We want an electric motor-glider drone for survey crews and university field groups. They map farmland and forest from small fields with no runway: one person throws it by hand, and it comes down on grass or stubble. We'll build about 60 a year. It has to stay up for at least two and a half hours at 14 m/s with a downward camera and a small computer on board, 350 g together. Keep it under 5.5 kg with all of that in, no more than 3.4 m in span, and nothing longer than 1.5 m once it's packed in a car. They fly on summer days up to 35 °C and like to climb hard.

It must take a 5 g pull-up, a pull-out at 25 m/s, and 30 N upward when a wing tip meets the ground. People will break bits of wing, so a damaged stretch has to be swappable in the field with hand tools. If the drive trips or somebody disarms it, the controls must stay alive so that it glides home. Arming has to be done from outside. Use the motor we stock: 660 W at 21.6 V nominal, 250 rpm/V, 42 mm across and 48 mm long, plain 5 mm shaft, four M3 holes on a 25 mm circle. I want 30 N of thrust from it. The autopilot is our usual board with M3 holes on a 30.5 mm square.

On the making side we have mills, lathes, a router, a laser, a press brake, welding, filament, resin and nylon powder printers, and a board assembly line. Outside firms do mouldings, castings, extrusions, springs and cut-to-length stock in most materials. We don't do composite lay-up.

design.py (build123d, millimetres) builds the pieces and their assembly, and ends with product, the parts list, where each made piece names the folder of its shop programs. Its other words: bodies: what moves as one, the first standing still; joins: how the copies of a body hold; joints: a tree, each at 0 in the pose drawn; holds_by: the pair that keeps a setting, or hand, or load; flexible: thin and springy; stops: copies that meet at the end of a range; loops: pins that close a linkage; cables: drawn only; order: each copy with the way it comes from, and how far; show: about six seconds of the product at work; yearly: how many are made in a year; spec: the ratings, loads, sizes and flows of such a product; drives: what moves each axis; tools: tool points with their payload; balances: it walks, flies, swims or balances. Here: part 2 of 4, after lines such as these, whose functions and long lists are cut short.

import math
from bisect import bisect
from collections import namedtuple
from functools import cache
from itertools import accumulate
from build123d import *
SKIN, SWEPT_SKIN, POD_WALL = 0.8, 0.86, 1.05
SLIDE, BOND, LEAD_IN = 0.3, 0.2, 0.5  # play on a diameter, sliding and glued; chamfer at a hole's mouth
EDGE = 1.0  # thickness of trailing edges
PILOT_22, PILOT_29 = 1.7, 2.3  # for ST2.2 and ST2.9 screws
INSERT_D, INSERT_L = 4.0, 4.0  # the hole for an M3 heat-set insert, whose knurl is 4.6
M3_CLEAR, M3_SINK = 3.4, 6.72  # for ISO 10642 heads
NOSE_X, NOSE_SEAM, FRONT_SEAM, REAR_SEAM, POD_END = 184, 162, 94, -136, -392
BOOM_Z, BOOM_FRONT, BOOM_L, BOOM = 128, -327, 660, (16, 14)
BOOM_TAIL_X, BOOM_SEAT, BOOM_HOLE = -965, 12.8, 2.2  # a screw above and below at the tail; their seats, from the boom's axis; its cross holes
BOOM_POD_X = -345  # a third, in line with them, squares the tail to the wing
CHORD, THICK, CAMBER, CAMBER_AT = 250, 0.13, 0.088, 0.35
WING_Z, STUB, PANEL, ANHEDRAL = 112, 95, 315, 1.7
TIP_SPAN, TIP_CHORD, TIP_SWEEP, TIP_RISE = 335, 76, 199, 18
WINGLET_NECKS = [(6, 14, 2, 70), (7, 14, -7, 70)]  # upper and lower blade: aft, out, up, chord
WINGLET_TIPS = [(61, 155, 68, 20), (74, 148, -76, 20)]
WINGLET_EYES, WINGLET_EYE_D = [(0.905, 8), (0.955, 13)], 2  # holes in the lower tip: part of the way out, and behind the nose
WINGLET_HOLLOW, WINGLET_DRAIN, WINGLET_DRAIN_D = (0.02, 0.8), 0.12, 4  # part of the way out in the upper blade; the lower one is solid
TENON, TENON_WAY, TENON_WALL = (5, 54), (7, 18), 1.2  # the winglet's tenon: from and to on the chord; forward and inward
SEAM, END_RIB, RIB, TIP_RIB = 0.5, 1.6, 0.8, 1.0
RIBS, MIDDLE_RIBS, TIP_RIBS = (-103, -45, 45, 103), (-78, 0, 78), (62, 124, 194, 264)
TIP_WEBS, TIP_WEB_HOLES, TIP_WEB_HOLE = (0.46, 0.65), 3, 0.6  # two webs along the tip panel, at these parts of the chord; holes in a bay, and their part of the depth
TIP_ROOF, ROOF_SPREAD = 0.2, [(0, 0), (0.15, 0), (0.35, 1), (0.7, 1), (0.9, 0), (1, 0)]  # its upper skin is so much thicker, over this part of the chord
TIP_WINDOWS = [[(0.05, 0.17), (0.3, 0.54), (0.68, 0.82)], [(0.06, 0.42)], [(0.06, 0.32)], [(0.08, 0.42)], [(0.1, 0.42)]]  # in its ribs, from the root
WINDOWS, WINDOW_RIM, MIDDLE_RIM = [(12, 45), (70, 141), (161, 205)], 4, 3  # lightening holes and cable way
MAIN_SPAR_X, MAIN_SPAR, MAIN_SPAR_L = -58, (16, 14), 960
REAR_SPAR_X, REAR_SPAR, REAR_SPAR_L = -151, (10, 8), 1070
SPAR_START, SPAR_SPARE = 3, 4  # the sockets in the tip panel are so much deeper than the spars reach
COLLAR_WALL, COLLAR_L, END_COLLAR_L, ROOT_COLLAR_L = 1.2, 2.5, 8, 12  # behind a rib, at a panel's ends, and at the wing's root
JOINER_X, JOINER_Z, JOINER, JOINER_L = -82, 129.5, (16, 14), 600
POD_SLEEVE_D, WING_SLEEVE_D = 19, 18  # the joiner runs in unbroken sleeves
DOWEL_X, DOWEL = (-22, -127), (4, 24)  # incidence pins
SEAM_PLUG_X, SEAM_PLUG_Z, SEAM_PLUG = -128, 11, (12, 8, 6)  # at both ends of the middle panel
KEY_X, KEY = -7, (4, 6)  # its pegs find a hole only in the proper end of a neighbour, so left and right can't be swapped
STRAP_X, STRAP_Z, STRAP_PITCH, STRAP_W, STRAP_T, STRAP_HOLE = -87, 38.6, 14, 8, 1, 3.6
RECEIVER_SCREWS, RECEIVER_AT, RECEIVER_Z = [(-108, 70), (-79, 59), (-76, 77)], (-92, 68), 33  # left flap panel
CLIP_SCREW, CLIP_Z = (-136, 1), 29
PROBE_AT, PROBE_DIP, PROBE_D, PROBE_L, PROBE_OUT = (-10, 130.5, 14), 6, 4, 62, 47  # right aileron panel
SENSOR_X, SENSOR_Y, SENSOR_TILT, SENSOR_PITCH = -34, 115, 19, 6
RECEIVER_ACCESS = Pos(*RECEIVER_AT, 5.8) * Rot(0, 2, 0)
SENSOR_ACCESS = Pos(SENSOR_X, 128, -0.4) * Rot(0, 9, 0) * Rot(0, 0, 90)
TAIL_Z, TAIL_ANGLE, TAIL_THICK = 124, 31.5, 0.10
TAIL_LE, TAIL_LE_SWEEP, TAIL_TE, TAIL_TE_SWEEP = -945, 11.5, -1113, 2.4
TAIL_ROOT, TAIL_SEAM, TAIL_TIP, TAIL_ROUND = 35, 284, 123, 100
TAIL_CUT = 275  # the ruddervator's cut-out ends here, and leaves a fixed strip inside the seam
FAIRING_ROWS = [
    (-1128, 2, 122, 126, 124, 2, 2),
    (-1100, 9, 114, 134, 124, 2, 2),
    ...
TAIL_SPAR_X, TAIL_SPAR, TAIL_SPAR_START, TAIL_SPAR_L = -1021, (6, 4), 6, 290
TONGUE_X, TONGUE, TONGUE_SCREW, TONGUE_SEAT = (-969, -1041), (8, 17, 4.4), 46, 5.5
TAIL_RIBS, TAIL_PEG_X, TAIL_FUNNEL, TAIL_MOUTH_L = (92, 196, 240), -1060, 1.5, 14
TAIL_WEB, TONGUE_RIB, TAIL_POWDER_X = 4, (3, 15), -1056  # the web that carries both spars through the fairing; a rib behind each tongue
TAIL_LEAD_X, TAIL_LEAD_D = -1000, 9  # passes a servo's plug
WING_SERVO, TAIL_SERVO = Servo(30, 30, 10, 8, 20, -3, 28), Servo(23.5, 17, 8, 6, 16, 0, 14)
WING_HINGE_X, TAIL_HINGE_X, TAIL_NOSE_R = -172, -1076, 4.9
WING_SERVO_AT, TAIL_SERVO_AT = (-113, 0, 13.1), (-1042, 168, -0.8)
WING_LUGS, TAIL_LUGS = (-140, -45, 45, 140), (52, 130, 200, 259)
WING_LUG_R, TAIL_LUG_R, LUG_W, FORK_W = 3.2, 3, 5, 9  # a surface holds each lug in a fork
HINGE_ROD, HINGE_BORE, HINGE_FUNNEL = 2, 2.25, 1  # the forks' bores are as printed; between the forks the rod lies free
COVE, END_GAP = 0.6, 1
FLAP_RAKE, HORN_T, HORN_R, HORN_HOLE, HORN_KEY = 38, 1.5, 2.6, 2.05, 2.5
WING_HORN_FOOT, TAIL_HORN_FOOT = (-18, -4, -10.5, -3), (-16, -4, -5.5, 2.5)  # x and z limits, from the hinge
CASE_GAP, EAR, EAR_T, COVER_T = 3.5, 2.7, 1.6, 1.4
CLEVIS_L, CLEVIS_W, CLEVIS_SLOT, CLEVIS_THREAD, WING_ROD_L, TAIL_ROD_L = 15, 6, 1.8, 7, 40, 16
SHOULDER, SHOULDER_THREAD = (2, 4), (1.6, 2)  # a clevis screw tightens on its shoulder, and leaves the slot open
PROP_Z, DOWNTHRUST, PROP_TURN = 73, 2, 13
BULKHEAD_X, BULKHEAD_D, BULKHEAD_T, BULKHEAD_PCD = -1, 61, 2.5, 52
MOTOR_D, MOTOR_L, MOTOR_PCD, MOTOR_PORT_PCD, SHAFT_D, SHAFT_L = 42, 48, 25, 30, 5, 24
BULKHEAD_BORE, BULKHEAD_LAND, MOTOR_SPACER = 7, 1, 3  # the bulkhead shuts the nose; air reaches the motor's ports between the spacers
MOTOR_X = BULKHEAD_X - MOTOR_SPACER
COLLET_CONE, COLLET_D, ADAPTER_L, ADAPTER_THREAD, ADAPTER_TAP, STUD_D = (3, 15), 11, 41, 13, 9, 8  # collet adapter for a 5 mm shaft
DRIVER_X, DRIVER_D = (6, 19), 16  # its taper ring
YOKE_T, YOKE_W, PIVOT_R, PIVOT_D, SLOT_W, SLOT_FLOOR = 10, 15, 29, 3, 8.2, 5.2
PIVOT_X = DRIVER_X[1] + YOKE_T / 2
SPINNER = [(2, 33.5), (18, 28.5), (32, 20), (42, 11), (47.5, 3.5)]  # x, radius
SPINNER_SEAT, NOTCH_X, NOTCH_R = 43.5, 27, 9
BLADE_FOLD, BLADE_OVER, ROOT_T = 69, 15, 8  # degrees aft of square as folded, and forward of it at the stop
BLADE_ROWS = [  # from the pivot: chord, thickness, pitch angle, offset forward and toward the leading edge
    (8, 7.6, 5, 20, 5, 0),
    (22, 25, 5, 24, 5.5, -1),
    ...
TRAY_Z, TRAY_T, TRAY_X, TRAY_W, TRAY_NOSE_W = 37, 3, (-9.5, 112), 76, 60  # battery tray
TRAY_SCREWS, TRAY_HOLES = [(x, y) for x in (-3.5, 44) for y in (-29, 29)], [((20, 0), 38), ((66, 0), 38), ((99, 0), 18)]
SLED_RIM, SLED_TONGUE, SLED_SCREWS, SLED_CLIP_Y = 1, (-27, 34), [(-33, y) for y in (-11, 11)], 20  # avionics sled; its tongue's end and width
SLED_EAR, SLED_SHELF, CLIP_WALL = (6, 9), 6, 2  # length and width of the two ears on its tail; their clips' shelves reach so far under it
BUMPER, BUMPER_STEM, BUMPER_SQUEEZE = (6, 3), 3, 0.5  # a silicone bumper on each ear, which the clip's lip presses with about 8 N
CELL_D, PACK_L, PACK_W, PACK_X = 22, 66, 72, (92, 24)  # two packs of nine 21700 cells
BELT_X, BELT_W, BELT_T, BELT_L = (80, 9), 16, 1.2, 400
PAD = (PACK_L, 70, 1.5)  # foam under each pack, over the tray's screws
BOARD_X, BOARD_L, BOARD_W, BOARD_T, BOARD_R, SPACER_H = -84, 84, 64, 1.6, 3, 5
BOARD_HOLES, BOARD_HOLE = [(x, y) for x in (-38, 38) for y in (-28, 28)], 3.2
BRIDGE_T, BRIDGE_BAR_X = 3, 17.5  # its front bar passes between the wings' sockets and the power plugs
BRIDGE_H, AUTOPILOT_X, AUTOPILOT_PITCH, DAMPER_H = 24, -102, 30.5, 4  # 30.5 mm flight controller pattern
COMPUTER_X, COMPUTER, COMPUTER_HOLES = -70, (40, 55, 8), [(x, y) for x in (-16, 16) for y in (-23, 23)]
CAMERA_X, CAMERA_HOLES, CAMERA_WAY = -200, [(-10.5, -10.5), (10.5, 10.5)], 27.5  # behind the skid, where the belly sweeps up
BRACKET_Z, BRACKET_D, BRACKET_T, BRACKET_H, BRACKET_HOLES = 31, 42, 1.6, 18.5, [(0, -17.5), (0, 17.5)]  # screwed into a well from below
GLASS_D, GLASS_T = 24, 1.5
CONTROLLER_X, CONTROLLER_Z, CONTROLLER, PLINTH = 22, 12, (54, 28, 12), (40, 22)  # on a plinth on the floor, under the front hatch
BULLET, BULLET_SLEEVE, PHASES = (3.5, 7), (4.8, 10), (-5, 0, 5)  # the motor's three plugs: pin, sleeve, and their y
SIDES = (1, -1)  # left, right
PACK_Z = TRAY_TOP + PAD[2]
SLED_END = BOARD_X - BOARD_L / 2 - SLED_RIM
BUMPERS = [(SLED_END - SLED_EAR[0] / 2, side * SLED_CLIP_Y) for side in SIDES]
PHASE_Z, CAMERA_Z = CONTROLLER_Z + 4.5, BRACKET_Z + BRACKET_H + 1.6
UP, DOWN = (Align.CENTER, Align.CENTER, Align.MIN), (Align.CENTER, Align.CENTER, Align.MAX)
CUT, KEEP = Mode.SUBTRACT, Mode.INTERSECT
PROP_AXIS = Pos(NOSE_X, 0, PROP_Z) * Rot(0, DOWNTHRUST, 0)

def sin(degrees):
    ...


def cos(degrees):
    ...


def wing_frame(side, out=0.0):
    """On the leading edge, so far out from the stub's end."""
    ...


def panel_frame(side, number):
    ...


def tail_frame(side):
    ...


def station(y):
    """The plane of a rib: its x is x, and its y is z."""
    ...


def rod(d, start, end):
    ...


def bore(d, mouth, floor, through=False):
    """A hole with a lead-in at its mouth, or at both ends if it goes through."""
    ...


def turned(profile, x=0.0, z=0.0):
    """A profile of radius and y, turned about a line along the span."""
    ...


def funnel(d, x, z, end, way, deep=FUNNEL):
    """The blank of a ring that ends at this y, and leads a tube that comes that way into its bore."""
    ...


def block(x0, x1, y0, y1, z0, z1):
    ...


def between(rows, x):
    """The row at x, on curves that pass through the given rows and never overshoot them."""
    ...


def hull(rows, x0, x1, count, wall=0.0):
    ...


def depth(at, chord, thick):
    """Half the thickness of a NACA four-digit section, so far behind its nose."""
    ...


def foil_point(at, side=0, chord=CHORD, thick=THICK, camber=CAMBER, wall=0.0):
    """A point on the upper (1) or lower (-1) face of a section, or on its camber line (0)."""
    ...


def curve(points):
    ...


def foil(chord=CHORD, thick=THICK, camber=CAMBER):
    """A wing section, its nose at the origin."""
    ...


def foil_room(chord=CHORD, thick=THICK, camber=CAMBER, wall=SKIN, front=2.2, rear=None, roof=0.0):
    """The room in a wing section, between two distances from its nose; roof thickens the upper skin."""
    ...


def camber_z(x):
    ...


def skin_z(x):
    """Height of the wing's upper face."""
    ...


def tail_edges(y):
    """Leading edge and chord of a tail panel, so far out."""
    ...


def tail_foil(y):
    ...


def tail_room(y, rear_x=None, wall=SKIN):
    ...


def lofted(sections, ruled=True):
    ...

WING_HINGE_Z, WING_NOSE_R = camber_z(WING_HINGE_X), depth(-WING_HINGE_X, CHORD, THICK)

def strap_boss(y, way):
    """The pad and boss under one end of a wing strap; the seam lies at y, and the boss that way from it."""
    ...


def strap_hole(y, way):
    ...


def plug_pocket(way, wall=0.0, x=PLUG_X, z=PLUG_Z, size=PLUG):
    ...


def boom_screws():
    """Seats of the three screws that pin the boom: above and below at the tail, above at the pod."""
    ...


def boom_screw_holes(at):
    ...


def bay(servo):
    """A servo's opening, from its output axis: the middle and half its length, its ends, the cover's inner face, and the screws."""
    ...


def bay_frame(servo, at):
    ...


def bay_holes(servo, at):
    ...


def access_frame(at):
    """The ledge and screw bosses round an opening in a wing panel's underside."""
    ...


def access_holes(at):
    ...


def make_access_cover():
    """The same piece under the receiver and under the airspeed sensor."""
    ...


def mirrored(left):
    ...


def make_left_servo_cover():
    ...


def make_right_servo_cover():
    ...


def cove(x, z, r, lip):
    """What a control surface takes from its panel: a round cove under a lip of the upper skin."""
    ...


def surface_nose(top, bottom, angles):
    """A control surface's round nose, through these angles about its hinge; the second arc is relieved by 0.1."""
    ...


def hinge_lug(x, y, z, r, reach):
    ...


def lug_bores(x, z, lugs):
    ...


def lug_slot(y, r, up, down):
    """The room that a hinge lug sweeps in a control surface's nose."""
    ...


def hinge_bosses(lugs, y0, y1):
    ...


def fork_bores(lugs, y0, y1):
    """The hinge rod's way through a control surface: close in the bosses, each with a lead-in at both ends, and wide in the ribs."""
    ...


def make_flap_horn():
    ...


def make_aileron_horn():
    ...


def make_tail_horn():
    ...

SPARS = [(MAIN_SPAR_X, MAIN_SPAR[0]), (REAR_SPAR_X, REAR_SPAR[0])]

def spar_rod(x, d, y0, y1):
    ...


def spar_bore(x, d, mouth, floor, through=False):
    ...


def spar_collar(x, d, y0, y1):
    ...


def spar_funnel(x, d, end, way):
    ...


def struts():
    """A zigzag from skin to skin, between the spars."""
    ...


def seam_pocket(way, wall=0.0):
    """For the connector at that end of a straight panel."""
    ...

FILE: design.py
@cache
def wing_panel(hinged, root=False):
    """A straight left panel about its middle: skin, ribs and spar collars; hinged, with a cove and a servo bay; root, with the wing joint."""
    end = PANEL / 2
    rear = -WING_HINGE_X - WING_NOSE_R - COVE - SKIN - 0.4 if hinged else None
    windows = [WINDOWS[0], (95, WINDOWS[1][1])] if root else WINDOWS[:2 if hinged else 3]
    inner, rim = (RIBS, WINDOW_RIM) if hinged else (MIDDLE_RIBS, MIDDLE_RIM)
    ribs = [(y, 3 if root and y == RIBS[2] else RIB) for y in inner] + [(way * (end - END_RIB / 2), END_RIB) for way in SIDES]
    seams = [1 if root else -1] if hinged else SIDES  # the ends at which the middle panel meets a neighbour
    joiner = wing_frame(1, end).inverse()
    with BuildPart() as inside:
        with BuildSketch(station(0)):
            add(foil_room(rear=rear))
        extrude(amount=end, both=True)
        for y, thick in ribs:
            holes = [(28, 45)] if root and y < RIBS[0] else WINDOWS[:2] if root and y > RIBS[2] else windows
            with BuildSketch(station(y)):
                Rectangle(3 * CHORD, CHORD)
                for front, back in holes:
                    add(foil_room(wall=rim, front=front, rear=back), mode=CUT)
                if y not in inner:
                    add(struts())
            extrude(amount=thick / 2, both=True, mode=CUT)
        for x, d in SPARS:
            collars = {1: END_COLLAR_L, -1: ROOT_COLLAR_L if root else END_COLLAR_L}
            add([spar_collar(x, d, way * end, way * (end - long)) for way, long in collars.items()], mode=CUT)
            for way in (-seam for seam in seams):  # a spar comes in at the seam; the middle panel goes on either way round
                add([spar_funnel(x, d, y, way) for y in (*inner, way * (end - collars[way]))], mode=CUT)
                if hinged:
                    add([spar_collar(x, d, y, y + way * COLLAR_L) for y in RIBS], mode=CUT)
        add([seam_pocket(way, 1.2) for way in seams], mode=CUT)
        if hinged:
            add(bay_frame(WING_SERVO, WING_SERVO_AT), mode=CUT)
        if root:
            add(rod(WING_SLEEVE_D, (JOINER_X, STUB, JOINER_Z), (JOINER_X, STUB + end + RIBS[2], JOINER_Z)).moved(joiner), mode=CUT)
            for y in (STUB + 4, STUB + end + RIBS[2] - 1):
                add(rod(JOINER[0] + 4.3, (JOINER_X, y - 5, JOINER_Z), (JOINER_X, y + 5, JOINER_Z)).moved(joiner), mode=CUT)
            add([spar_rod(x, 8, -end, 15 - end) for x in DOWEL_X], mode=CUT)
            add(plug_pocket(1, 1.5).moved(Pos(0, -end, 0)), mode=CUT)
    with BuildPart() as panel:
        with BuildSketch(station(0)):
            add(foil())
        extrude(amount=end - SEAM, both=True)
        with BuildSketch(station(0)):
            add(foil_room(wall=SKIN / 2, front=1.2))  # the end ribs stand proud, which leaves a seam
        extrude(amount=end, both=True)
        add(inside.part, mode=CUT)
        if hinged:
            extrude(station(0) * cove(WING_HINGE_X, WING_HINGE_Z, WING_NOSE_R, 4), amount=end + 1, both=True, mode=CUT)
            add([hinge_lug(WING_HINGE_X, y, WING_HINGE_Z, WING_LUG_R, WING_NOSE_R + COVE + 1) for y in WING_LUGS])
            add(lug_bores(WING_HINGE_X, WING_HINGE_Z, WING_LUGS), mode=CUT)
            add(bay_holes(WING_SERVO, WING_SERVO_AT), mode=CUT)
            add([spar_bore(KEY_X, KEY[0] + 2 * SLIDE, way * end, way * (end - KEY[1] - 1)) for way in seams], mode=CUT)
        else:
            r, tip = KEY[0] / 2, end + KEY[1]
            add([turned([(0, way * end), (r, way * end), (r, way * (tip - LEAD_IN)), (r - LEAD_IN, way * tip), (0, way * tip)], KEY_X, camber_z(KEY_X)) for way in seams])
        add([seam_pocket(way) for way in seams], mode=CUT)
        add([strap_boss(way * end, -way) for way in SIDES])
        add([strap_hole(way * end, -way) for way in SIDES], mode=CUT)
        add([spar_bore(x, d + BOND, end, SPAR_START - end) if root else spar_bore(x, d + SLIDE, end, -end, True) for x, d in SPARS], mode=CUT)
        if root:
            holes = [bore(JOINER[0] + SLIDE, (JOINER_X, STUB + 0.7, JOINER_Z), (JOINER_X, JOINER_L / 2 + 3, JOINER_Z))]
            holes += [bore(DOWEL[0] + SLIDE, (x, STUB + 0.6, WING_Z + camber_z(x)), (x, STUB + DOWEL[1] / 2 + 1, WING_Z + camber_z(x))) for x in DOWEL_X]
            add([h.moved(joiner) for h in holes] + [plug_pocket(1).moved(Pos(0, -end, 0))], mode=CUT)
    return panel.part


def module_screws():
    """Seat and foot of each post in the left flap panel: three for the receiver, one for a cable clip."""
    return [(x, y, round(skin_z(x) + 0.5, 1), foot) for (x, y), foot in [*((p, RECEIVER_Z) for p in RECEIVER_SCREWS), (CLIP_SCREW, CLIP_Z)]]


def make_left_flap_panel():
    with BuildPart() as panel:
        add(wing_panel(True, True))
        add([rod(5.6, (x, y, foot), (x, y, seat)) for x, y, seat, foot in module_screws()])
        add([rod(2.3, (x, y, foot), (x, y, seat)) for x, y, seat, foot in module_screws()], mode=CUT)
        add(access_frame(RECEIVER_ACCESS))
        add(access_holes(RECEIVER_ACCESS), mode=CUT)
    return panel.part


def make_right_flap_panel():
    return mirrored(wing_panel(True, True))


def make_middle_panel():
    return wing_panel(False)


def make_left_aileron_panel():
    return wing_panel(True)


def probe_frame():
    return Pos(*PROBE_AT) * Rot(0, PROBE_DIP, 0)


def sensor_frame():
    return Pos(SENSOR_X, SENSOR_Y, skin_z(SENSOR_X) + 0.3) * Rot(0, SENSOR_TILT, 0)


def make_right_aileron_panel():
    sleeve = rod(PROBE_D + 4, (PROBE_OUT - PROBE_L + 2, 0, 0), (12, 0, 0)).moved(probe_frame())
    nose = Solid.extrude(station(PROBE_AT[1] - 6) * foil_room(wall=SKIN / 2, front=1.2), Vector(0, 12, 0))
    with BuildPart() as panel:
        add(mirror(wing_panel(True), Plane.XZ, mode=Mode.PRIVATE))
        add(sleeve & nose)
        add(rod(PROBE_D + BOND, (PROBE_OUT - PROBE_L, 0, 0), (20, 0, 0)).moved(probe_frame()), mode=CUT)
        with BuildSketch(Plane(sensor_frame())):
            SlotCenterToCenter(SENSOR_PITCH, 5.5)
        extrude(amount=-3)
        with BuildSketch(Plane(sensor_frame())):
            with GridLocations(SENSOR_PITCH, 0, 2, 1):
                Circle(1.15)
        extrude(amount=-3, mode=CUT)
        add(access_frame(SENSOR_ACCESS))
        add(access_holes(SENSOR_ACCESS), mode=CUT)
    return panel.part


def tip_place(y):
    """The plane of the tip panel's rib so far out, with its origin at the leading edge, and its chord."""
    f = y / TIP_SPAN
    return Plane(station(y).location * Pos(-TIP_SWEEP * f, TIP_RISE * f)), CHORD + (TIP_CHORD - CHORD) * f


def tenon(socket=False):
    """The winglet's tenon with its lead-in, or its socket, from the leading edge of the tip panel's end."""
    (front, rear), (forward, long) = TENON, TENON_WAY
    rows = [(0, BOND / 2), (long + 0.5, BOND / 2)] if socket else [(0, 0), (long - 1, 0), (long, -LEAD_IN)]
    return lofted([station(-y) * Pos(forward * y / long, 0) * foil_room(TIP_CHORD, wall=TENON_WALL - grow, front=front - grow, rear=rear + grow) for y, grow in rows])


def tip_web(f, walls):
    """A web from skin to skin at this part of the chord, with round holes for the powder between the ribs."""
    def middle(y):
        plane, chord = tip_place(y)
        return plane.from_local_coords(foil_point(f * chord, 0, chord)), 2 * depth(f * chord, chord, THICK)

    (root, _), (end, _) = middle(0), middle(TIP_SPAN)
    places = [a + (b - a) * (k + 0.5) / TIP_WEB_HOLES for a, b in zip(walls, walls[1:]) for k in range(TIP_WEB_HOLES)]
    plane = Plane(origin=root, x_dir=end - root, z_dir=(end - root).cross(Vector(0, 0, 1)))
    with BuildSketch(plane) as web:
        Rectangle((end - root).length, 60, align=(Align.MIN, Align.CENTER))
        for at, deep in map(middle, places):
            with Locations(((at - root).length, 0)):
                Circle(min(TIP_WEB_HOLE * deep, 14) / 2, mode=CUT)
    return Solid.extrude(web.sketch.face().moved(Pos(plane.z_dir * -RIB / 2)), plane.z_dir * RIB)


@cache
def make_left_tip_panel():
    def section(y, shape, **sizes):
        plane, chord = tip_place(y)
        return plane * shape(chord, **{name: size(chord) for name, size in sizes.items()})

    def cell(y0, y1, wall, front, rear, roof=0.0):
        return lofted([section(y, foil_room, wall=lambda c: wall, front=front, rear=rear, roof=lambda c: roof) for y in (y0, y1)])

    walls = [END_RIB - TIP_RIB / 2, *TIP_RIBS, TIP_SPAN - TENON_WAY[1] - 1.5]
    spar_way = spar_rod(REAR_SPAR_X, REAR_SPAR[0] + 2, TIP_RIBS[0], TIP_RIBS[1])  # the rear spar crosses the front web
    with BuildPart() as inside:
        add([cell(a + TIP_RIB / 2, b - TIP_RIB / 2, SWEPT_SKIN, lambda c: 2.5, lambda c: c - 10, TIP_ROOF) for a, b in zip(walls, walls[1:])])
        add([tip_web(TIP_WEBS[0], walls) - spar_way, tip_web(TIP_WEBS[1], walls)], mode=CUT)
        for y, windows in zip((0, *TIP_RIBS), TIP_WINDOWS):
            add([cell(y - 2, y + 2, 3.2, lambda c: front * c, lambda c: rear * c) for front, rear in windows])
        extrude(station(0) * struts(), amount=END_RIB, both=True, mode=CUT)
        main_end, rear_end = (SPAR_START + length - 3 * PANEL + SPAR_SPARE for length in (MAIN_SPAR_L, REAR_SPAR_L))
        add(spar_collar(MAIN_SPAR_X, MAIN_SPAR[0], 0, main_end + 1.5), mode=CUT)
        collars = [(0, END_COLLAR_L), (TIP_RIBS[0], TIP_RIBS[0] + COLLAR_L), (rear_end - SPAR_SPARE - END_COLLAR_L, rear_end + 1.5)]
        add([spar_collar(REAR_SPAR_X, REAR_SPAR[0], *ends) for ends in collars], mode=CUT)
        add([spar_funnel(REAR_SPAR_X, REAR_SPAR[0], start, 1) for start, _ in collars[1:]], mode=CUT)
    with BuildPart() as panel:
        loft([section(0, foil), section(TIP_SPAN, foil)], ruled=True)
        add(inside.part, mode=CUT)
        add(strap_boss(0, 1))
        add([strap_hole(0, 1), spar_bore(MAIN_SPAR_X, MAIN_SPAR[0] + SLIDE, 0, main_end), spar_bore(REAR_SPAR_X, REAR_SPAR[0] + SLIDE, 0, rear_end)], mode=CUT)
        add(tenon(socket=True).moved(Pos(-TIP_SWEEP, TIP_SPAN, TIP_RISE)), mode=CUT)
    return panel.part


def make_right_tip_panel():
    return mirrored(make_left_tip_panel())


@cache
def make_left_winglet():
    """Two blades on one solid neck with a tenon, from the tip panel's leading edge. The lower one meets the ground, and is solid."""
    def section(row, shape=foil, **sizes):
        aft, out, up, chord = row
        return station(out) * Pos(-aft, up) * shape(chord, **sizes)

    def along(a, b, f):
        return [u + (v - u) * f for u, v in zip(a, b)]

    def middle(row, at):
        x, z = foil_point(at, 0, row[3])
        return Vector(x - row[0], row[1], z + row[2])

    def down(blade):
        start, tip = WINGLET_NECKS[blade], WINGLET_TIPS[blade]
        return Vector(0, tip[2] - start[2], start[1] - tip[1]).normalized()

    root = (0, 0, 0, TIP_CHORD)
    with BuildPart() as winglet:
        loft([section(root), section(WINGLET_NECKS[0]), section(WINGLET_TIPS[0])], ruled=True)
        loft([section(row, thick=0.11) for row in ((3.5, 3, 0.2, TIP_CHORD - 8), WINGLET_NECKS[1], WINGLET_TIPS[1])], ruled=True)
        add(tenon())
        rows = [along(WINGLET_NECKS[0], WINGLET_TIPS[0], f) for f in WINGLET_HOLLOW]
        loft([section(r, foil_room, wall=SWEPT_SKIN, front=2.5, rear=rear * r[3]) for r, rear in zip(rows, (0.84, 0.68))], ruled=True, mode=CUT)
        row = along(WINGLET_NECKS[0], WINGLET_TIPS[0], WINGLET_DRAIN)
        at = middle(row, 0.35 * row[3])
        add(rod(WINGLET_DRAIN_D, at, at + down(0) * 6), mode=CUT)  # lets powder and water out
        for f, behind in WINGLET_EYES:
            at = middle(along(WINGLET_NECKS[1], WINGLET_TIPS[1], f), behind)
            add(rod(WINGLET_EYE_D, at - down(1) * 4, at + down(1) * 4), mode=CUT)
    return winglet.part


def make_right_winglet():
    return mirrored(make_left_winglet())


def make_wing_surface():
    """Flap or aileron, about the middle of its hinge."""
    def profile(wall, rear):
        places = [-WING_HINGE_X + (rear + WING_HINGE_X) * k / 5 for k in range(6)]
        upper, lower = ([Vector(foil_point(at, side, wall=wall)) - Vector(WING_HINGE_X, WING_HINGE_Z) for at in places] for side in SIDES)
        nose = surface_nose(upper[0], lower[0], (65, 35, -25))
        return station(0) * Face(Wire([*nose, curve(lower), Edge.make_line(lower[-1], upper[-1]), curve(upper[::-1])]))

    end = PANEL / 2 - END_GAP
    x0, x1, z0, z1 = WING_HORN_FOOT
    with BuildPart() as inside:
        extrude(profile(SKIN, CHORD - 7), amount=end - 1, both=True)
        add([block(-6, 12, y - FORK_W / 2, y + FORK_W / 2, -12, 12) for y in WING_LUGS], mode=CUT)
        add(hinge_bosses(WING_LUGS, -end, end), mode=CUT)
        add([block(-90, 12, y - SKIN / 2, y + SKIN / 2, -25, 12) for y in (0, *RIBS)], mode=CUT)
        add(block(x0 - 1.5, 12, -2.2, 2.2, -20, z1 + 1.2), mode=CUT)
    with BuildPart() as surface:
        extrude(profile(0, CHORD), amount=end, both=True)
        add(inside.part, mode=CUT)
        add(rod(7, (-27, -end, -4.5), (-27, end, -4.5)), mode=CUT)  # lets the powder out
        for y in WING_LUGS:
            add(lug_slot(y, WING_LUG_R, 22, 76), mode=CUT)
        add(fork_bores(WING_LUGS, -end, end), mode=CUT)
        add(block(x0 - BOND / 2, x1 + 2, -(HORN_T + BOND) / 2, (HORN_T + BOND) / 2, -20, z1), mode=CUT)
    return surface.part


def make_wing_strap():
    with BuildPart() as strap:
        with BuildSketch():
            SlotCenterToCenter(STRAP_PITCH, STRAP_W, rotation=90)
            with GridLocations(0, STRAP_PITCH, 1, 2):
                Circle(STRAP_HOLE / 2, mode=CUT)
        extrude(amount=STRAP_T)
    return strap.part


# ---------------------------------------------------------------- tail

def tail_spar_rod(d, y0, y1):
    return rod(d, (TAIL_SPAR_X, y0, 0), (TAIL_SPAR_X, y1, 0))


def tail_spar_bore(play, mouth, floor, through=False):
    return bore(TAIL_SPAR[0] + play, (TAIL_SPAR_X, mouth, 0), (TAIL_SPAR_X, floor, 0), through)


def tongue(x, play=0.0):
    w, long, h = TONGUE
    return block(x - w / 2 - play, x + w / 2 + play, TAIL_ROOT - 1, TAIL_ROOT + long + 2 * play, -h / 2 - play, h / 2 + play)


def make_tail_fairing():
    def both(left):
        left = left.moved(tail_frame(1))
        return [left, left.mirror(Plane.XZ)]

    boom_end = BOOM_FRONT - BOOM_L
    with BuildPart() as inside:
        add(hull(FAIRING_ROWS, -1098, boom_end - 2, 8, 0.9))
        add(both(lofted([tail_room(y, -1098, 0.9) for y in (7, TAIL_ROOT - END_RIB)])))
        add(rod(BOOM[0] + 3.5, (boom_end - 2, 0, BOOM_Z), (-930, 0, BOOM_Z)), mode=CUT)
        add(both(tail_spar_rod(TAIL_SPAR[0] + 3.4, TAIL_SPAR_START - 1.5, TAIL_ROOT)), mode=CUT)
        add(block(TAIL_SPAR_X - TAIL_WEB / 2, TAIL_SPAR_X + TAIL_WEB / 2, -60, 60, TAIL_Z - 30, TAIL_Z + 50), mode=CUT)
        for tx in TONGUE_X:
            add(both(block(tx - TONGUE_RIB[0] / 2, tx + TONGUE_RIB[0] / 2, TAIL_ROOT - TONGUE_RIB[1], TAIL_ROOT, -10, 10)), mode=CUT)
    with BuildPart() as fairing:
        add(hull(FAIRING_ROWS, FAIRING_ROWS[0][0], FAIRING_ROWS[-1][0], 16))
        add(both(lofted([tail_foil(6), tail_foil(TAIL_ROOT)])))
        add(inside.part, mode=CUT)
        for tx in TONGUE_X:
            add(both(tongue(tx)))
            add(both(rod(PILOT_22, (tx, TONGUE_SCREW, -4), (tx, TONGUE_SCREW, 4))), mode=CUT)
        add(both(tail_spar_bore(BOND, TAIL_ROOT, TAIL_SPAR_START)), mode=CUT)
        add(both(rod(TAIL_LEAD_D, (TAIL_LEAD_X, TAIL_ROOT - 4, 0), (TAIL_LEAD_X, TAIL_ROOT + 1, 0))), mode=CUT)
        add(both(rod(5, (TAIL_POWDER_X, TAIL_ROOT - 4, 0), (TAIL_POWDER_X, TAIL_ROOT + 1, 0))), mode=CUT)  # lets the powder out behind the web
        add(bore(BOOM[0] + BOND, (FAIRING_ROWS[-1][0], 0, BOOM_Z), (boom_end, 0, BOOM_Z)), mode=CUT)
        add(rod(BOOM[1] - 1, (boom_end - 4, 0, BOOM_Z), (boom_end + 1, 0, BOOM_Z)), mode=CUT)
        for at in boom_screws()[:2]:
            add(boom_screw_holes(at), mode=CUT)
    return fairing.part


@cache
def make_left_stabiliser():
    web = TAIL_HINGE_X + TAIL_NOSE_R + COVE + SKIN
    walls = [TAIL_ROOT + 1, *TAIL_RIBS, TAIL_SEAM - 1]
    with BuildPart() as inside:
        add([lofted([tail_room(a + SKIN / 2, web), tail_room(b - SKIN / 2, web)]) for a, b in zip(walls, walls[1:])])
        add(lofted([tail_room(y, TAIL_TE + 2, SWEPT_SKIN) for y in (TAIL_CUT + SKIN, TAIL_SEAM - 2)]))
        add(rod(TAIL_LEAD_D, (TAIL_LEAD_X, TAIL_ROOT - 1, 0), (TAIL_LEAD_X, TAIL_RIBS[0] + 2, 0)))
        with BuildSketch(station(TAIL_SEAM + 1)):
            with Locations((TAIL_SPAR_X - 20, 0)):
                SlotOverall(22, 7)
        extrude(amount=TAIL_SEAM + 3 - TAIL_RIBS[0])
        collars = [(TAIL_ROOT, TAIL_ROOT + TAIL_MOUTH_L), *((y, y + COLLAR_L) for y in walls[1:])]
        add([tail_spar_rod(TAIL_SPAR[0] + 2.3, *ends) for ends in collars], mode=CUT)
        add([funnel(TAIL_SPAR[0], TAIL_SPAR_X, 0, y, 1, TAIL_FUNNEL) for y in walls[1:]], mode=CUT)
        add([block(x - 5.6, x + 5.6, TAIL_ROOT, TAIL_ROOT + TONGUE[1] + 1.5, -10, 10) for x in TONGUE_X], mode=CUT)
        add(bay_frame(TAIL_SERVO, TAIL_SERVO_AT), mode=CUT)
    with BuildPart() as stabiliser:
        loft([tail_foil(TAIL_ROOT), tail_foil(TAIL_SEAM)], ruled=True)
        add(block(TAIL_HINGE_X + TAIL_NOSE_R + COVE, -1200, 0, TAIL_CUT, -20, 20), mode=CUT)
        add(inside.part, mode=CUT)
        add([hinge_lug(TAIL_HINGE_X, y, 0, TAIL_LUG_R, TAIL_NOSE_R + COVE + SKIN / 2) for y in TAIL_LUGS])
        add(lug_bores(TAIL_HINGE_X, 0, TAIL_LUGS), mode=CUT)
        add(rod(HINGE_ROD + 2, (TAIL_HINGE_X, TAIL_CUT - 1, 0), (TAIL_HINGE_X, TAIL_SEAM + 1, 0)), mode=CUT)  # the hinge rod goes in here
        add(tail_spar_bore(SLIDE, TAIL_ROOT, TAIL_SEAM, True), mode=CUT)
        add(bay_holes(TAIL_SERVO, TAIL_SERVO_AT), mode=CUT)
        add([tongue(x, SLIDE / 2) for x in TONGUE_X], mode=CUT)
        add(rod(3 + SLIDE, (TAIL_PEG_X, TAIL_SEAM - 3, 0), (TAIL_PEG_X, TAIL_SEAM + 1, 0)), mode=CUT)
        with Locations(*[(x, TONGUE_SCREW, TONGUE_SEAT) for x in TONGUE_X]):
            Cylinder(2.4, 5, align=UP, mode=CUT)
            Cylinder(1.2, 30, mode=CUT)
    return stabiliser.part


def make_right_stabiliser():
    return mirrored(make_left_stabiliser())


def make_tail_tip():
    """The same piece on both panels."""
    spar_end = TAIL_SPAR_START + TAIL_SPAR_L
    with BuildPart() as inside:
        add(lofted([tail_room(TAIL_SEAM + 1.2 + 0.98 * TAIL_TIP * sin(k * 10), TAIL_TE - 5 - k / 2, SWEPT_SKIN) for k in range(8)], ruled=False))
        add(tail_spar_rod(TAIL_SPAR[0] + 2.3, TAIL_SEAM, spar_end + 2), mode=CUT)
    with BuildPart() as tip:
        loft([tail_foil(TAIL_SEAM + TAIL_TIP * sin(k * 10)) for k in range(9)])
        add(inside.part, mode=CUT)
        add(tail_spar_bore(BOND, TAIL_SEAM, spar_end + 0.5), mode=CUT)
        add(rod(3, (TAIL_PEG_X, TAIL_SEAM - 2.5, 0), (TAIL_PEG_X, TAIL_SEAM + 0.5, 0)))
        with BuildSketch(station(TAIL_SEAM + 2)):
            with Locations((TAIL_SPAR_X - 20, 0)):
                SlotOverall(22, 7)
        extrude(amount=3, mode=CUT)
    return tip.part


def make_ruddervator():
    """The same piece on both panels, about its hinge."""
    def profile(y, wall):
        nose, chord = tail_edges(y)
        r, rear = TAIL_NOSE_R - wall, nose - chord - TAIL_HINGE_X + 10 * wall
        corners = [(0, -r), (rear, -EDGE / 2), (rear, EDGE / 2), (0, r)]
        edges = [*surface_nose(Vector(0, r), Vector(0, -r), (75, 55, 0, -55, -75)), *(Edge.make_line(a, b) for a, b in zip(corners, corners[1:]))]
        return station(y) * Face(Wire(edges))

    y0, y1, middle = TAIL_ROOT + END_GAP, TAIL_CUT - END_GAP, TAIL_SERVO_AT[1]
    x0, x1, _, _ = TAIL_HORN_FOOT
    with BuildPart() as inside:
        loft([profile(y0 + 1, SKIN), profile(y1 - 1, SKIN)], ruled=True)
        add([block(-4.5, 8, y - FORK_W / 2, y + FORK_W / 2, -8, 8) for y in TAIL_LUGS], mode=CUT)
        add(hinge_bosses(TAIL_LUGS, y0, y1), mode=CUT)
        add(block(x0 - 1.5, 8, middle - 2.2, middle + 2.2, -8, 8), mode=CUT)
    with BuildPart() as surface:
        loft([profile(y0, 0), profile(y1, 0)], ruled=True)
        add(inside.part, mode=CUT)
        add([rod(4.2, (-8, y - 2, 0), (-8, y + 2, 0)) for y in (y0, y1)], mode=CUT)  # lets the powder out
        for y in TAIL_LUGS:
            add(lug_slot(y, TAIL_LUG_R, 27, 27), mode=CUT)
        add(fork_bores(TAIL_LUGS, y0, y1), mode=CUT)
        add(block(x0 - BOND / 2, x1 + 0.5, middle - (HORN_T + BOND) / 2, middle + (HORN_T + BOND) / 2, -8, 8), mode=CUT)
    return surface.part


# ---------------------------------------------------------------- propeller drive

def make_bulkhead():
    with BuildPart() as plate:
        with BuildSketch():
            Circle(BULKHEAD_D / 2)
            Circle(BULKHEAD_BORE / 2, mode=CUT)
            with PolarLocations(MOTOR_PCD / 2, 4):  # M3 on the 25 mm motor circle
                Circle(M3_CLEAR / 2, mode=CUT)
            with PolarLocations(BULKHEAD_PCD / 2, 4, 45):
                Circle(M3_CLEAR / 2, mode=CUT)
        extrude(amount=BULKHEAD_T)
    return plate.part


def make_yoke():
    """About its middle: the shaft along x, the arms along y, the pivots along z, for 8 mm blade roots with a 3 mm bore."""
    with BuildPart() as yoke:
        with BuildSketch():
            SlotCenterToCenter(2 * PIVOT_R, YOKE_T, rotation=90)
            with GridLocations(0, 2 * PIVOT_R, 1, 2):
                Circle(PIVOT_D / 2 + 0.05, mode=CUT)
        extrude(amount=YOKE_W / 2, both=True)
        with GridLocations(0, 2 * PIVOT_R, 1, 2):
            Box(2 * YOKE_T, 2 * SLOT_FLOOR, SLOT_W, mode=CUT)
        Cylinder(STUD_D / 2, 2 * YOKE_T, rotation=(0, 90, 0), mode=CUT)
        add(bore(STUD_D, (-YOKE_T / 2, 0, 0), (0, 0, 0)), mode=CUT)
    return yoke.part

def make_spinner():
    with BuildPart() as inside:
        with BuildSketch():
            with BuildLine():
                wall = Spline(*[(x - 0.7 * k / 2, r - 1.4) for k, (x, r) in enumerate(SPINNER[:3])], (35, 15.5))
                Polyline(wall @ 1, (35, 11.5), (PIVOT_X, 11.5), (PIVOT_X, 8.2), (ADAPTER_L, 8.2), (ADAPTER_L, 0), (0, 0), (0, SPINNER[0][1] - 1.4), wall @ 0)
            make_face()
        revolve(axis=Axis.X)
    with BuildPart() as spinner:
        with BuildSketch():
            with BuildLine():
                nose = Spline(*SPINNER)
                Polyline(nose @ 1, (SPINNER[-1][0], 3), (SPINNER_SEAT, 3), (SPINNER_SEAT, M3_CLEAR / 2), (SPINNER[0][0], M3_CLEAR / 2), nose @ 0)
            make_face()
        revolve(axis=Axis.X)
        add(inside.part, mode=CUT)
        add(block(0, PIVOT_X + YOKE_T / 2 + 0.5, -15, 15, -(YOKE_W + SLIDE) / 2, (YOKE_W + SLIDE) / 2), mode=CUT)  # keys it on the yoke
        for side in SIDES:  # a notch for each blade, wider on the side of the pivot's nut
            with BuildSketch(station(side * 25)):
                Polygon(*[(x, side * z) for x, z in [(0, -NOTCH_R - 0.7), (NOTCH_X, -NOTCH_R - 0.7), (NOTCH_X + 3, 6), (24, 13.3), (0, 14)][::side]], align=None)
                with Locations((NOTCH_X, -0.7 * side)):
                    Circle(NOTCH_R)
            extrude(amount=12, both=True, mode=CUT)
    return spinner.part


# ---------------------------------------------------------------- equipment

def make_battery_tray():
    """Notched for the straps; tilted up, it leaves through the front hatch."""
    edge = [(TRAY_X[0], TRAY_W / 2)]
    for x in sorted(BELT_X):
        x0, x1 = x - BELT_W / 2 - 0.5, x + BELT_W / 2 + 0.5
        edge += [(x0, TRAY_W / 2), (x0, PACK_W / 2), (x1, PACK_W / 2), (x1, TRAY_W / 2)]
    edge += [(FRONT_SEAM, TRAY_W / 2), (TRAY_X[1], TRAY_NOSE_W / 2)]
    with BuildPart() as tray:
        with BuildSketch():
            Polygon(*[(x, -y) for x, y in edge], *edge[::-1], align=None)
            for centre, d in TRAY_HOLES:
                with Locations(centre):
                    Circle(d / 2, mode=CUT)
        extrude(amount=TRAY_T)
        with Locations(*[(*p, TRAY_T) for p in TRAY_SCREWS]):
            CounterSinkHole(M3_CLEAR / 2, M3_SINK / 2, counter_sink_angle=90)
    return tray.part


def sled_sunk_holes():
    return SLED_SCREWS + [(COMPUTER_X + x, y) for x, y in COMPUTER_HOLES]


def make_avionics_sled():
    """The ears on its tail are clamped in two clips; with the two screws in its tongue out, it leaves through the front hatch with all its boards."""
    end, wide = SLED_TONGUE
    with BuildPart() as sled:
        with BuildSketch():
            with Locations((BOARD_X, 0)):
                RectangleRounded(BOARD_L + 2 * SLED_RIM, BOARD_W + 2 * SLED_RIM, 5)
                with Locations(*BOARD_HOLES):
                    Circle(BOARD_HOLE / 2, mode=CUT)
            with Locations((end - 15, 0)):
                RectangleRounded(30, wide, 4)
            with Locations(*[(SLED_END, y) for _, y in BUMPERS]):
                RectangleRounded(2 * SLED_EAR[0], SLED_EAR[1], 2)
            with Locations(*BUMPERS):
                Circle(BUMPER_STEM / 2, mode=CUT)
        extrude(amount=TRAY_T)
        with Locations(*[(*p, TRAY_T) for p in sled_sunk_holes()]):
            CounterSinkHole(M3_CLEAR / 2, M3_SINK / 2, counter_sink_angle=90)
    return sled.part


def make_power_board():
    with BuildPart() as board:
        with BuildSketch():
            RectangleRounded(BOARD_L, BOARD_W, BOARD_R)
            with Locations(*BOARD_HOLES):
                Circle(BOARD_HOLE / 2, mode=CUT)
        extrude(amount=BOARD_T)
    return board.part


def autopilot_holes():
    return [(a * AUTOPILOT_PITCH / 2, b * AUTOPILOT_PITCH / 2) for a in SIDES for b in SIDES]


def make_autopilot_bridge():
    """Stands on the power board's corners, and leaves the sockets for power, wings and tail open from above."""
    x, (long, wide) = AUTOPILOT_X - BOARD_X, BOARD_HOLES[-1]
    with BuildPart() as bridge:
        with BuildSketch(Plane.XY.offset(BRIDGE_H)):
            with Locations((-long, 0)):
                SlotCenterToCenter(2 * wide, 7, rotation=90)
            with Locations((BRIDGE_BAR_X, 0)):
                Rectangle(6, 2 * wide + 7)
            with Locations(((BRIDGE_BAR_X - long) / 2, 0)):
                with GridLocations(0, AUTOPILOT_PITCH, 1, 2):
                    Rectangle(BRIDGE_BAR_X + long, 8)
            with Locations(((BRIDGE_BAR_X + 1 + long) / 2, 0)):
                with GridLocations(0, 2 * wide, 1, 2):
                    SlotCenterToCenter(long - BRIDGE_BAR_X - 1, 7)
        extrude(amount=-BRIDGE_T)
        with Locations(*BOARD_HOLES):
            Cylinder(3.25, BRIDGE_H - 1, align=UP)
            Cylinder(PILOT_29 / 2, 9, align=UP, mode=CUT)
        with Locations(*[(x + a, b, BRIDGE_H) for a, b in autopilot_holes()]):
            Cylinder(3.5, 7, align=DOWN)
            Cylinder(PILOT_29 / 2, 7, align=DOWN, mode=CUT)
    return bridge.part


def make_camera_bracket():
    """About its seat in the well. It carries the glass and the camera, and comes off with them by two screws."""
    with BuildPart() as bracket:
        Cylinder(BRACKET_D / 2, BRACKET_T, align=DOWN)
        Cylinder((CAMERA_WAY - 2 * SLIDE) / 2, 1.2, align=UP)
        with Locations(*CAMERA_HOLES):
            Cylinder(2.5, BRACKET_H, align=UP)
        with Locations(*[(*p, BRACKET_H) for p in CAMERA_HOLES]):
            Cylinder(PILOT_22 / 2, 7, align=DOWN, mode=CUT)
        add(bore(GLASS_D + BOND, (0, 0, -BRACKET_T), (0, 0, GLASS_T - BRACKET_T)), mode=CUT)
        Cylinder(GLASS_D / 2 - 2, 6, mode=CUT)
        with Locations(*BRACKET_HOLES):
            Cylinder(1.2, 2 * BRACKET_T, mode=CUT)
    return bracket.part


# ---------------------------------------------------------------- bought parts

def make_screw(d, length, head_d, head_h, top_d=None):
    with BuildPart() as screw:
        with BuildSketch(Plane.XZ):
            Polygon((0, -length), (d / 2, -length), (d / 2, 0), (head_d / 2, 0), (head_d / 2, 0.4 * head_h), ((top_d or 0.65 * head_d) / 2, head_h), (0, head_h), align=None)
        revolve(axis=Axis.Z)
        with BuildSketch(Plane.XY.offset(head_h)):
            RegularPolygon(0.33 * d, 6, major_radius=False)
        extrude(amount=-0.6 * head_h, mode=CUT)
    return screw.part


def make_button_screw(length):
    return make_screw(3, length, 5.7, 1.65, 3)


def make_tapping_screw(d, length):
    return make_screw(d, length, *{2.2: (4.2, 1.8), 2.9: (5.5, 2.4)}[d])


def make_sunk_screw(length):
    with BuildPart() as screw:
        with BuildSketch(Plane.XZ):
            Polygon((0, -length), (1.5, -length), (1.5, 1.5 - M3_SINK / 2), (M3_SINK / 2, 0), (0, 0), align=None)
        revolve(axis=Axis.Z)
        with BuildSketch():
            RegularPolygon(1, 6, major_radius=False)
        extrude(amount=-1.2, mode=CUT)
    return screw.part


def make_round(d, length, inside=0.0, align=UP):
    """Pins, rods, tubes, washers, spacers and inserts."""
    with BuildPart() as part:
        Cylinder(d / 2, length, align=align)
        if length > 5:
            chamfer(part.edges().filter_by(GeomType.CIRCLE), min(0.1 * d, 0.4))
        if inside:
            Cylinder(inside / 2, length, align=align, mode=CUT)
    return part.part


def make_nut(d, flats, high):
    with BuildPart() as nut:
        with BuildSketch():
            RegularPolygon(flats / 2, 6, major_radius=False)
            Circle(d / 2, mode=CUT)
        extrude(amount=high)
    return nut.part


def make_boom():
    with BuildPart() as boom:
        add(make_round(BOOM[0], BOOM_L, BOOM[1]))
        add([rod(BOOM_HOLE, (start, 0, BOOM_FRONT - x), (BOOM[0], 0, BOOM_FRONT - x)) for x, start in ((BOOM_TAIL_X, -BOOM[0]), (BOOM_POD_X, 0))], mode=CUT)
    return boom.part


def make_servo_case(servo):
    b = bay(servo)
    with BuildPart() as case:
        with Locations((b.x, -CASE_GAP - servo.high / 2, 0)):
            Box(servo.long, servo.high, servo.thick)
            fillet(case.edges().filter_by(Axis.Y), 1)
            with BuildSketch(Plane((b.x, -CASE_GAP - servo.high / 2, 0)), mode=Mode.PRIVATE) as ears:
                SlotCenterToCenter(servo.long + 2 * EAR, 5.4)
                with GridLocations(servo.long + 2 * EAR, 0, 2, 1):
                    Circle(1.2, mode=CUT)
        extrude(ears.sketch, amount=EAR_T / 2, both=True)
        add(rod(4.1, (0, -CASE_GAP, 0), (0, -CASE_GAP - 4, 0)), mode=CUT)
    return case.part


def make_servo_arm(servo):
    with BuildPart() as arm:
        with BuildSketch(Plane.XZ):
            Circle(3.3)
            with Locations((0, -servo.arm / 2)):
                SlotCenterToCenter(servo.arm, 4.8, rotation=90)
            with Locations((0, -servo.arm)):
                Circle(HORN_HOLE / 2, mode=CUT)
        extrude(amount=HORN_T / 2, both=True)
        add([rod(6, (0, 0, 0), (0, 0.1 - CASE_GAP, 0)), rod(4, (0, 0, 0), (0, -CASE_GAP - 3.9, 0))])
    return arm.part


def make_clevis():
    with BuildPart() as clevis:
        with BuildSketch(Plane.XZ):
            Circle(2.4)
            Rectangle(CLEVIS_L - CLEVIS_THREAD + 1, 4.8, align=(Align.MAX, Align.CENTER))
            Circle(SHOULDER_THREAD[0] / 2, mode=CUT)
        extrude(amount=CLEVIS_W / 2, both=True)
        add(rod(4, (-8, 0, 0), (-CLEVIS_L, 0, 0)))
        Box(13, CLEVIS_SLOT, 6, mode=CUT)
        add(rod(HORN_HOLE, (0, 0, 0), (0, -CLEVIS_W, 0)), mode=CUT)  # the other cheek is tapped
        add(rod(2, (CLEVIS_THREAD - CLEVIS_L, 0, 0), (-CLEVIS_L, 0, 0)), mode=CUT)
    return clevis.part


def make_clevis_screw():
    with BuildPart() as screw:
        add(make_screw(*SHOULDER, 4, 1.6))
        with Locations((0, 0, -SHOULDER[1])):
            Cylinder(SHOULDER_THREAD[0] / 2, SHOULDER_THREAD[1], align=DOWN)
    return screw.part


def make_motor_stator():
    """Along z, from its mounting face."""
    with BuildPart() as stator:
        Cylinder(MOTOR_D / 2, 8, align=DOWN)
        Cylinder(6, MOTOR_L - 3.1, align=DOWN)
        with BuildSketch(Plane.XY.offset(-11)):
            with PolarLocations(11, 12):
                Rectangle(12, 4.5)
        extrude(amount=-30)
        Cylinder(SHAFT_D / 2 + 0.03, 3 * MOTOR_L, mode=CUT)
        with PolarLocations(MOTOR_PCD / 2, 4):
            Cylinder(1.5, 6.5, align=DOWN, mode=CUT)
        with PolarLocations(MOTOR_PORT_PCD / 2, 4, 45):
            Cylinder(3.5, 8, align=DOWN, mode=CUT)
    return stator.part


def make_motor_rotor():
    with BuildPart() as rotor:
        with Locations((0, 0, -MOTOR_L)):
            Cylinder(MOTOR_D / 2, MOTOR_L - 8.5, align=UP)
            with Locations((0, 0, 3)):
                Cylinder(17.6, MOTOR_L, align=UP, mode=CUT)
            with PolarLocations(12, 6):
                Cylinder(3.5, 3, align=UP, mode=CUT)
            Cylinder(SHAFT_D / 2 - 0.005, MOTOR_L + SHAFT_L, align=UP)
    return rotor.part


def make_prop_adapter():
    """Along z: a slit cone that grips the 5 mm shaft and seats on its end, an M8 stud, and M3 for the spinner."""
    (start, neck), floor, thread = COLLET_CONE, MOTOR_X + SHAFT_L, ADAPTER_L - ADAPTER_THREAD
    grip, stud = SHAFT_D / 2 - 0.02, STUD_D / 2
    with BuildPart() as adapter:
        with BuildSketch(Plane.XZ):
            Polygon((grip, start + 0.3), (grip + 0.3, start), (COLLET_D / 2, start), (stud - 0.015, neck), (stud - 0.015, thread), (stud, thread), (stud, ADAPTER_L - 0.8),
                    (stud - 0.8, ADAPTER_L), (1.5, ADAPTER_L), (1.5, ADAPTER_L - ADAPTER_TAP), (0, ADAPTER_L - ADAPTER_TAP), (0, floor), (grip, floor), align=None)
        revolve(axis=Axis.Z)
        with PolarLocations(0, 2, angular_range=180):
            Box(2 * COLLET_D, 0.8, floor - 2, align=UP, mode=CUT)
    return adapter.part


def make_prop_driver():
    """The adapter's taper ring. The yoke's nut drives it down the cone, and presses the yoke on its knurled face."""
    (start, neck), (back, face), stud = COLLET_CONE, DRIVER_X, STUD_D / 2
    mouth = stud + (COLLET_D / 2 - stud) * (neck - back) / (neck - start)
    with BuildPart() as driver:
        with BuildSketch(Plane.XZ):
            Polygon((mouth, back), (DRIVER_D / 2 - 1, back), (DRIVER_D / 2, back + 1), (DRIVER_D / 2, face), (stud, face), (stud, neck), align=None)
        revolve(axis=Axis.Z)
        with Locations((0, 0, face)):
            with PolarLocations(DRIVER_D / 2 - 1, 24):
                Box(5, 0.5, 0.5, rotation=(45, 0, 0), mode=CUT)
    return driver.part


def make_blade():
    """Open, about its pivot: y outward, x forward. The heel on its root is the stop."""
    heel = Vector(4, -SLOT_FLOOR).rotate(Axis.Z, BLADE_OVER)
    sections = []
    for k in range(15):
        y, chord, thick, pitch, forward, lead = between(BLADE_ROWS, BLADE_ROWS[0][0] + (BLADE_ROWS[-1][0] - BLADE_ROWS[0][0]) * k / 14)
        sections.append(station(y) * Pos(forward, lead) * Rot(0, 0, 90 - pitch) * Pos(chord / 2, 0) * foil(chord, thick / chord, -0.02))
    with BuildPart() as blade:
        loft(sections)
        with BuildSketch():
            Circle(4.6)
            Polygon((0, -4.4), (heel.X, heel.Y), (8.2, 4), (8.2, 9), (1.8, 9), (-2, 3), align=None)
            Circle(PIVOT_D / 2 + 0.05, mode=CUT)
        extrude(amount=ROOT_T / 2, both=True)
    return blade.part


def make_pack():
    with BuildPart() as pack:
        with BuildSketch(Plane.XZ):
            with Locations((0, PACK_L / 2)):
                with GridLocations(CELL_D, CELL_D, 3, 3):
                    Circle(CELL_D / 2)
                Rectangle(PACK_L - 6, PACK_L - CELL_D)
                Rectangle(PACK_L - CELL_D, PACK_L)
        extrude(amount=PACK_W / 2, both=True)
    return pack.part


def make_belt():
    """Closed round pack and tray; what is left of its length laps over the top and down one side."""
    high = PACK_Z + PACK_L - TRAY_Z
    down = BELT_L - 2 * (PACK_W + high) - math.pi * BELT_T - PACK_W
    with BuildPart() as belt:
        with BuildSketch(Plane.YZ):
            with Locations((0, high / 2)):
                RectangleRounded(PACK_W + 2 * BELT_T, high + 2 * BELT_T, BELT_T)
            with Locations((-BELT_T, high + 2 * BELT_T - down / 2)):
                Rectangle(PACK_W + 2 * BELT_T, down)
            with Locations((0, high / 2)):
                Rectangle(PACK_W, high, mode=CUT)
        extrude(amount=BELT_W / 2, both=True)
    return belt.part


def make_pad():
    with BuildPart() as pad:
        with BuildSketch():
            RectangleRounded(*PAD[:2], 3)
        extrude(amount=PAD[2])
    return pad.part


def make_module(size, lumps=(), holes=(), hole_d=0.0, hole_deep=0.0):
    """A bought electronic unit that stands on z = 0, with sockets, fins or a lens on it: (x, y, long, wide, high)."""
    with BuildPart() as module:
        with BuildSketch():
            RectangleRounded(*size[:2], 2)
        extrude(amount=size[2])
        for x, y, *lump in lumps:
            with Locations((x, y, size[2])):
                Box(*lump, align=UP)
        if holes:
            with Locations(*holes):
                Cylinder(hole_d / 2, hole_deep, align=UP, mode=CUT)
    return module.part


def make_camera():
    with BuildPart() as camera:
        add(make_module((26, 26, 1.6), [(0, 0, 15, 15, 5), (11, 0, 3, 12, 2)], [(x, -y) for x, y in CAMERA_HOLES], 2.4, 1.6))
        Cylinder(7, 17, align=UP)
    return camera.part


def make_controller():
    """With fins on top, and sockets for the motor's plugs in its front end."""
    long, wide, high = CONTROLLER
    z = PHASE_Z - CONTROLLER_Z
    with BuildPart() as controller:
        add(make_module((long, wide, high - 3), [(0, y, 36, 1.5, 3) for y in range(-12, 13, 4)]))
        add([rod(BULLET[0] - 0.03, (long / 2, y, z), (long / 2 - BULLET[1] - 0.5, y, z)) for y in PHASES], mode=CUT)
    return controller.part


def make_bullet():
    with BuildPart() as bullet:
        add(make_round(*BULLET, align=DOWN))
        Cylinder(BULLET_SLEEVE[0] / 2, BULLET_SLEEVE[1], align=UP)
    return bullet.part


def make_bumper():
    with BuildPart() as bumper:
        Cylinder(BUMPER[0] / 2, BUMPER[1], align=UP)
        fillet(bumper.edges().sort_by(Axis.Z)[-1], 1)
        Cylinder(BUMPER_STEM / 2 + 0.05, TRAY_T - 0.3, align=DOWN)
    return bumper.part


def make_cable_clip():
    with BuildPart() as clip:
        with BuildSketch(Plane.XZ):
            with Locations((1.5, -2.5)):
                Rectangle(9, 5)
            with Locations((8, -3.5)):
                Circle(3.5)
                Circle(2.3, mode=CUT)
        extrude(amount=3, both=True)
        Cylinder(1, 5, align=DOWN, mode=CUT)
    return clip.part


def make_probe():
    with BuildPart() as probe:
        Cylinder(PROBE_D / 2, PROBE_L, align=DOWN)
        fillet(probe.edges().sort_by(Axis.Z)[-1], 1.3)
        Cylinder(0.5, PROBE_L, align=DOWN, mode=CUT)
    return probe.part


def make_connector(size, nose, play=0.25):
    """One half of a keyed plug, its mating face on y = 0 and its body behind; nose: how far it reaches into the other half, or is hollow for it."""
    w, deep, h = size
    grow = play * (nose < 0)
    with BuildPart() as half:
        Box(w, deep, h, align=(Align.CENTER, Align.MAX, Align.CENTER))
        with BuildSketch(Plane.XZ):
            a, b = w / 2 - 1.5 + grow, h / 2 - 1.3 + grow
            Polygon((-a, -b), (a, -b), (a, b - 1.5), (a - 1.5, b), (1.5 - a, b), (-a, b - 1.5), align=None)
        extrude(amount=-nose, mode=Mode.ADD if nose > 0 else CUT)
    return half.part


# ---------------------------------------------------------------- places

Linkage = namedtuple("Linkage", "name side frame servo at hinge lugs rake rod travel")
WING_HINGE, TAIL_HINGE = (WING_HINGE_X, WING_HINGE_Z), (TAIL_HINGE_X, 0)
HANDS = {1: "left", -1: "right"}
LINKAGES = [  # travel: trailing edge down, up
    *[Linkage(f"{HANDS[s]} flap", s, panel_frame(s, 0), WING_SERVO, WING_SERVO_AT, WING_HINGE, WING_LUGS, FLAP_RAKE, WING_ROD_L, [-72, 5]) for s in SIDES],
    *[Linkage(f"{HANDS[s]} aileron", s, panel_frame(s, 2), WING_SERVO, WING_SERVO_AT, WING_HINGE, WING_LUGS, 0, WING_ROD_L, [-15, 20]) for s in SIDES],
    *[Linkage(f"{HANDS[s]} ruddervator", s, tail_frame(s), TAIL_SERVO, TAIL_SERVO_AT, TAIL_HINGE, TAIL_LUGS, 0, TAIL_ROD_L, [-25, 25]) for s in SIDES],
]
FLAPS, AILERONS, RUDDERVATORS = LINKAGES[:2], LINKAGES[2:4], LINKAGES[4:]
OVER, ALONG_X = Rot(180, 0, 0), Rot(0, 90, 0)
PROP = PROP_AXIS * Rot(PROP_TURN, 0, 0)
PIVOTS = [PROP * Rot(180 * k, 0, 0) * Pos(PIVOT_X, PIVOT_R, 0) for k in range(2)]
STRAPS = [wing_frame(s, k * PANEL) * Pos(STRAP_X, 0, STRAP_Z) for s in SIDES for k in range(4)]
STRAP_ENDS = [at * Pos(0, way * s * STRAP_PITCH / 2, 0) for at, s in zip(STRAPS, [1] * 4 + [-1] * 4) for way in (-1, 1)]
RECEIVER_HOLES = [(x - RECEIVER_AT[0], RECEIVER_AT[1] - y) for x, y in RECEIVER_SCREWS]
SENSOR_HOLES = [(way * SENSOR_PITCH / 2, 0) for way in SIDES]
SENSOR = panel_frame(-1, 2) * sensor_frame()
PROBE = panel_frame(-1, 2) * probe_frame()
ACCESSES = [panel_frame(1, 0) * RECEIVER_ACCESS, panel_frame(-1, 2) * SENSOR_ACCESS]
MOTOR_SCREWS = [PROP_AXIS * Rot(90 * k, 0, 0) * Pos(MOTOR_X, 0, -MOTOR_PCD / 2) * ALONG_X for k in range(4)]
WING_ROD, TAIL_ROD = PANEL - 2 * END_GAP, TAIL_CUT - TAIL_ROOT - 2 * END_GAP  # hinge rods, as long as their surfaces


def outward(side):
    return Rot(-90 * side, 0, 0)


def facing(side):
    return Rot(0, 0, 90 - 90 * side)


def flipped(side):
    return Rot(90 - 90 * side, 0, 0)


def seam_connectors(way):
    """At both ends of each middle panel: the halves that lie in it (1), or in its neighbours (-1)."""
    return [panel_frame(s, 1) * Pos(SEAM_PLUG_X, s * end * PANEL / 2, SEAM_PLUG_Z) * facing(way * s * end) for s in SIDES for end in (-1, 1)]


def servo_at(k):
    return k.frame * Pos(k.at[0], k.side * k.at[1], k.at[2])


def hinge_at(k):
    return k.frame * Pos(k.hinge[0], k.side * k.at[1], k.hinge[1])


def link_ends(k):
    """The two clevis pins. Arm and horn are equal and parallel, so the surface turns as the servo does."""
    run, rise = k.at[0] - k.hinge[0], k.hinge[1] - k.at[2]
    first = servo_at(k) * Pos(-k.servo.arm * sin(k.rake), 0, -k.servo.arm * cos(k.rake)) * Rot(0, math.degrees(math.atan2(rise, run)), 0)
    return first, first * Pos(-math.hypot(run, rise), 0, 0) * Rot(0, 0, 180)


def pushrod_at(k):
    first, second = link_ends(k)
    return first * Pos((k.rod - (second.position - first.position).length) / 2, 0, 0) * ALONG_X


def ear_screws(k):
    return [servo_at(k) * Pos(x, k.side * y, EAR_T / 2) for x, y in bay(k.servo).ears]


def cover_screws(k):
    return [servo_at(k) * Pos(x, k.side * y, bay(k.servo).z - COVER_T) * OVER for x, y in bay(k.servo).screws]


if __name__ == "__main__":
    surface, ruddervator, tail_tip, middle_panel = make_wing_surface(), make_ruddervator(), make_tail_tip(), make_middle_panel()
    left_cover, right_cover, strap = make_left_servo_cover(), make_right_servo_cover(), make_wing_strap()
    flap_horn, aileron_horn, tail_horn = make_flap_horn(), make_aileron_horn(), make_tail_horn()
    wing_servo, wing_arm, tail_servo, tail_arm = make_servo_case(WING_SERVO), make_servo_arm(WING_SERVO), make_servo_case(TAIL_SERVO), make_servo_arm(TAIL_SERVO)
    clevis, clevis_screw, blade, pack, belt = make_clevis(), make_clevis_screw(), make_blade(), make_pack(), make_belt()
    wing_pushrod, tail_pushrod = make_round(2, WING_ROD_L, align=DOWN), make_round(2, TAIL_ROD_L, align=DOWN)
    main_spar, rear_spar = make_round(MAIN_SPAR[0], MAIN_SPAR_L, MAIN_SPAR[1]), make_round(REAR_SPAR[0], REAR_SPAR_L, REAR_SPAR[1])
    tail_spar, dowel, access_cover = make_round(TAIL_SPAR[0], TAIL_SPAR_L, TAIL_SPAR[1]), make_round(*DOWEL), make_access_cover()
    wing_rod, tail_rod = make_round(HINGE_ROD, WING_ROD), make_round(HINGE_ROD, TAIL_ROD)
    insert = make_round(INSERT_D, INSERT_L, 3, DOWN)
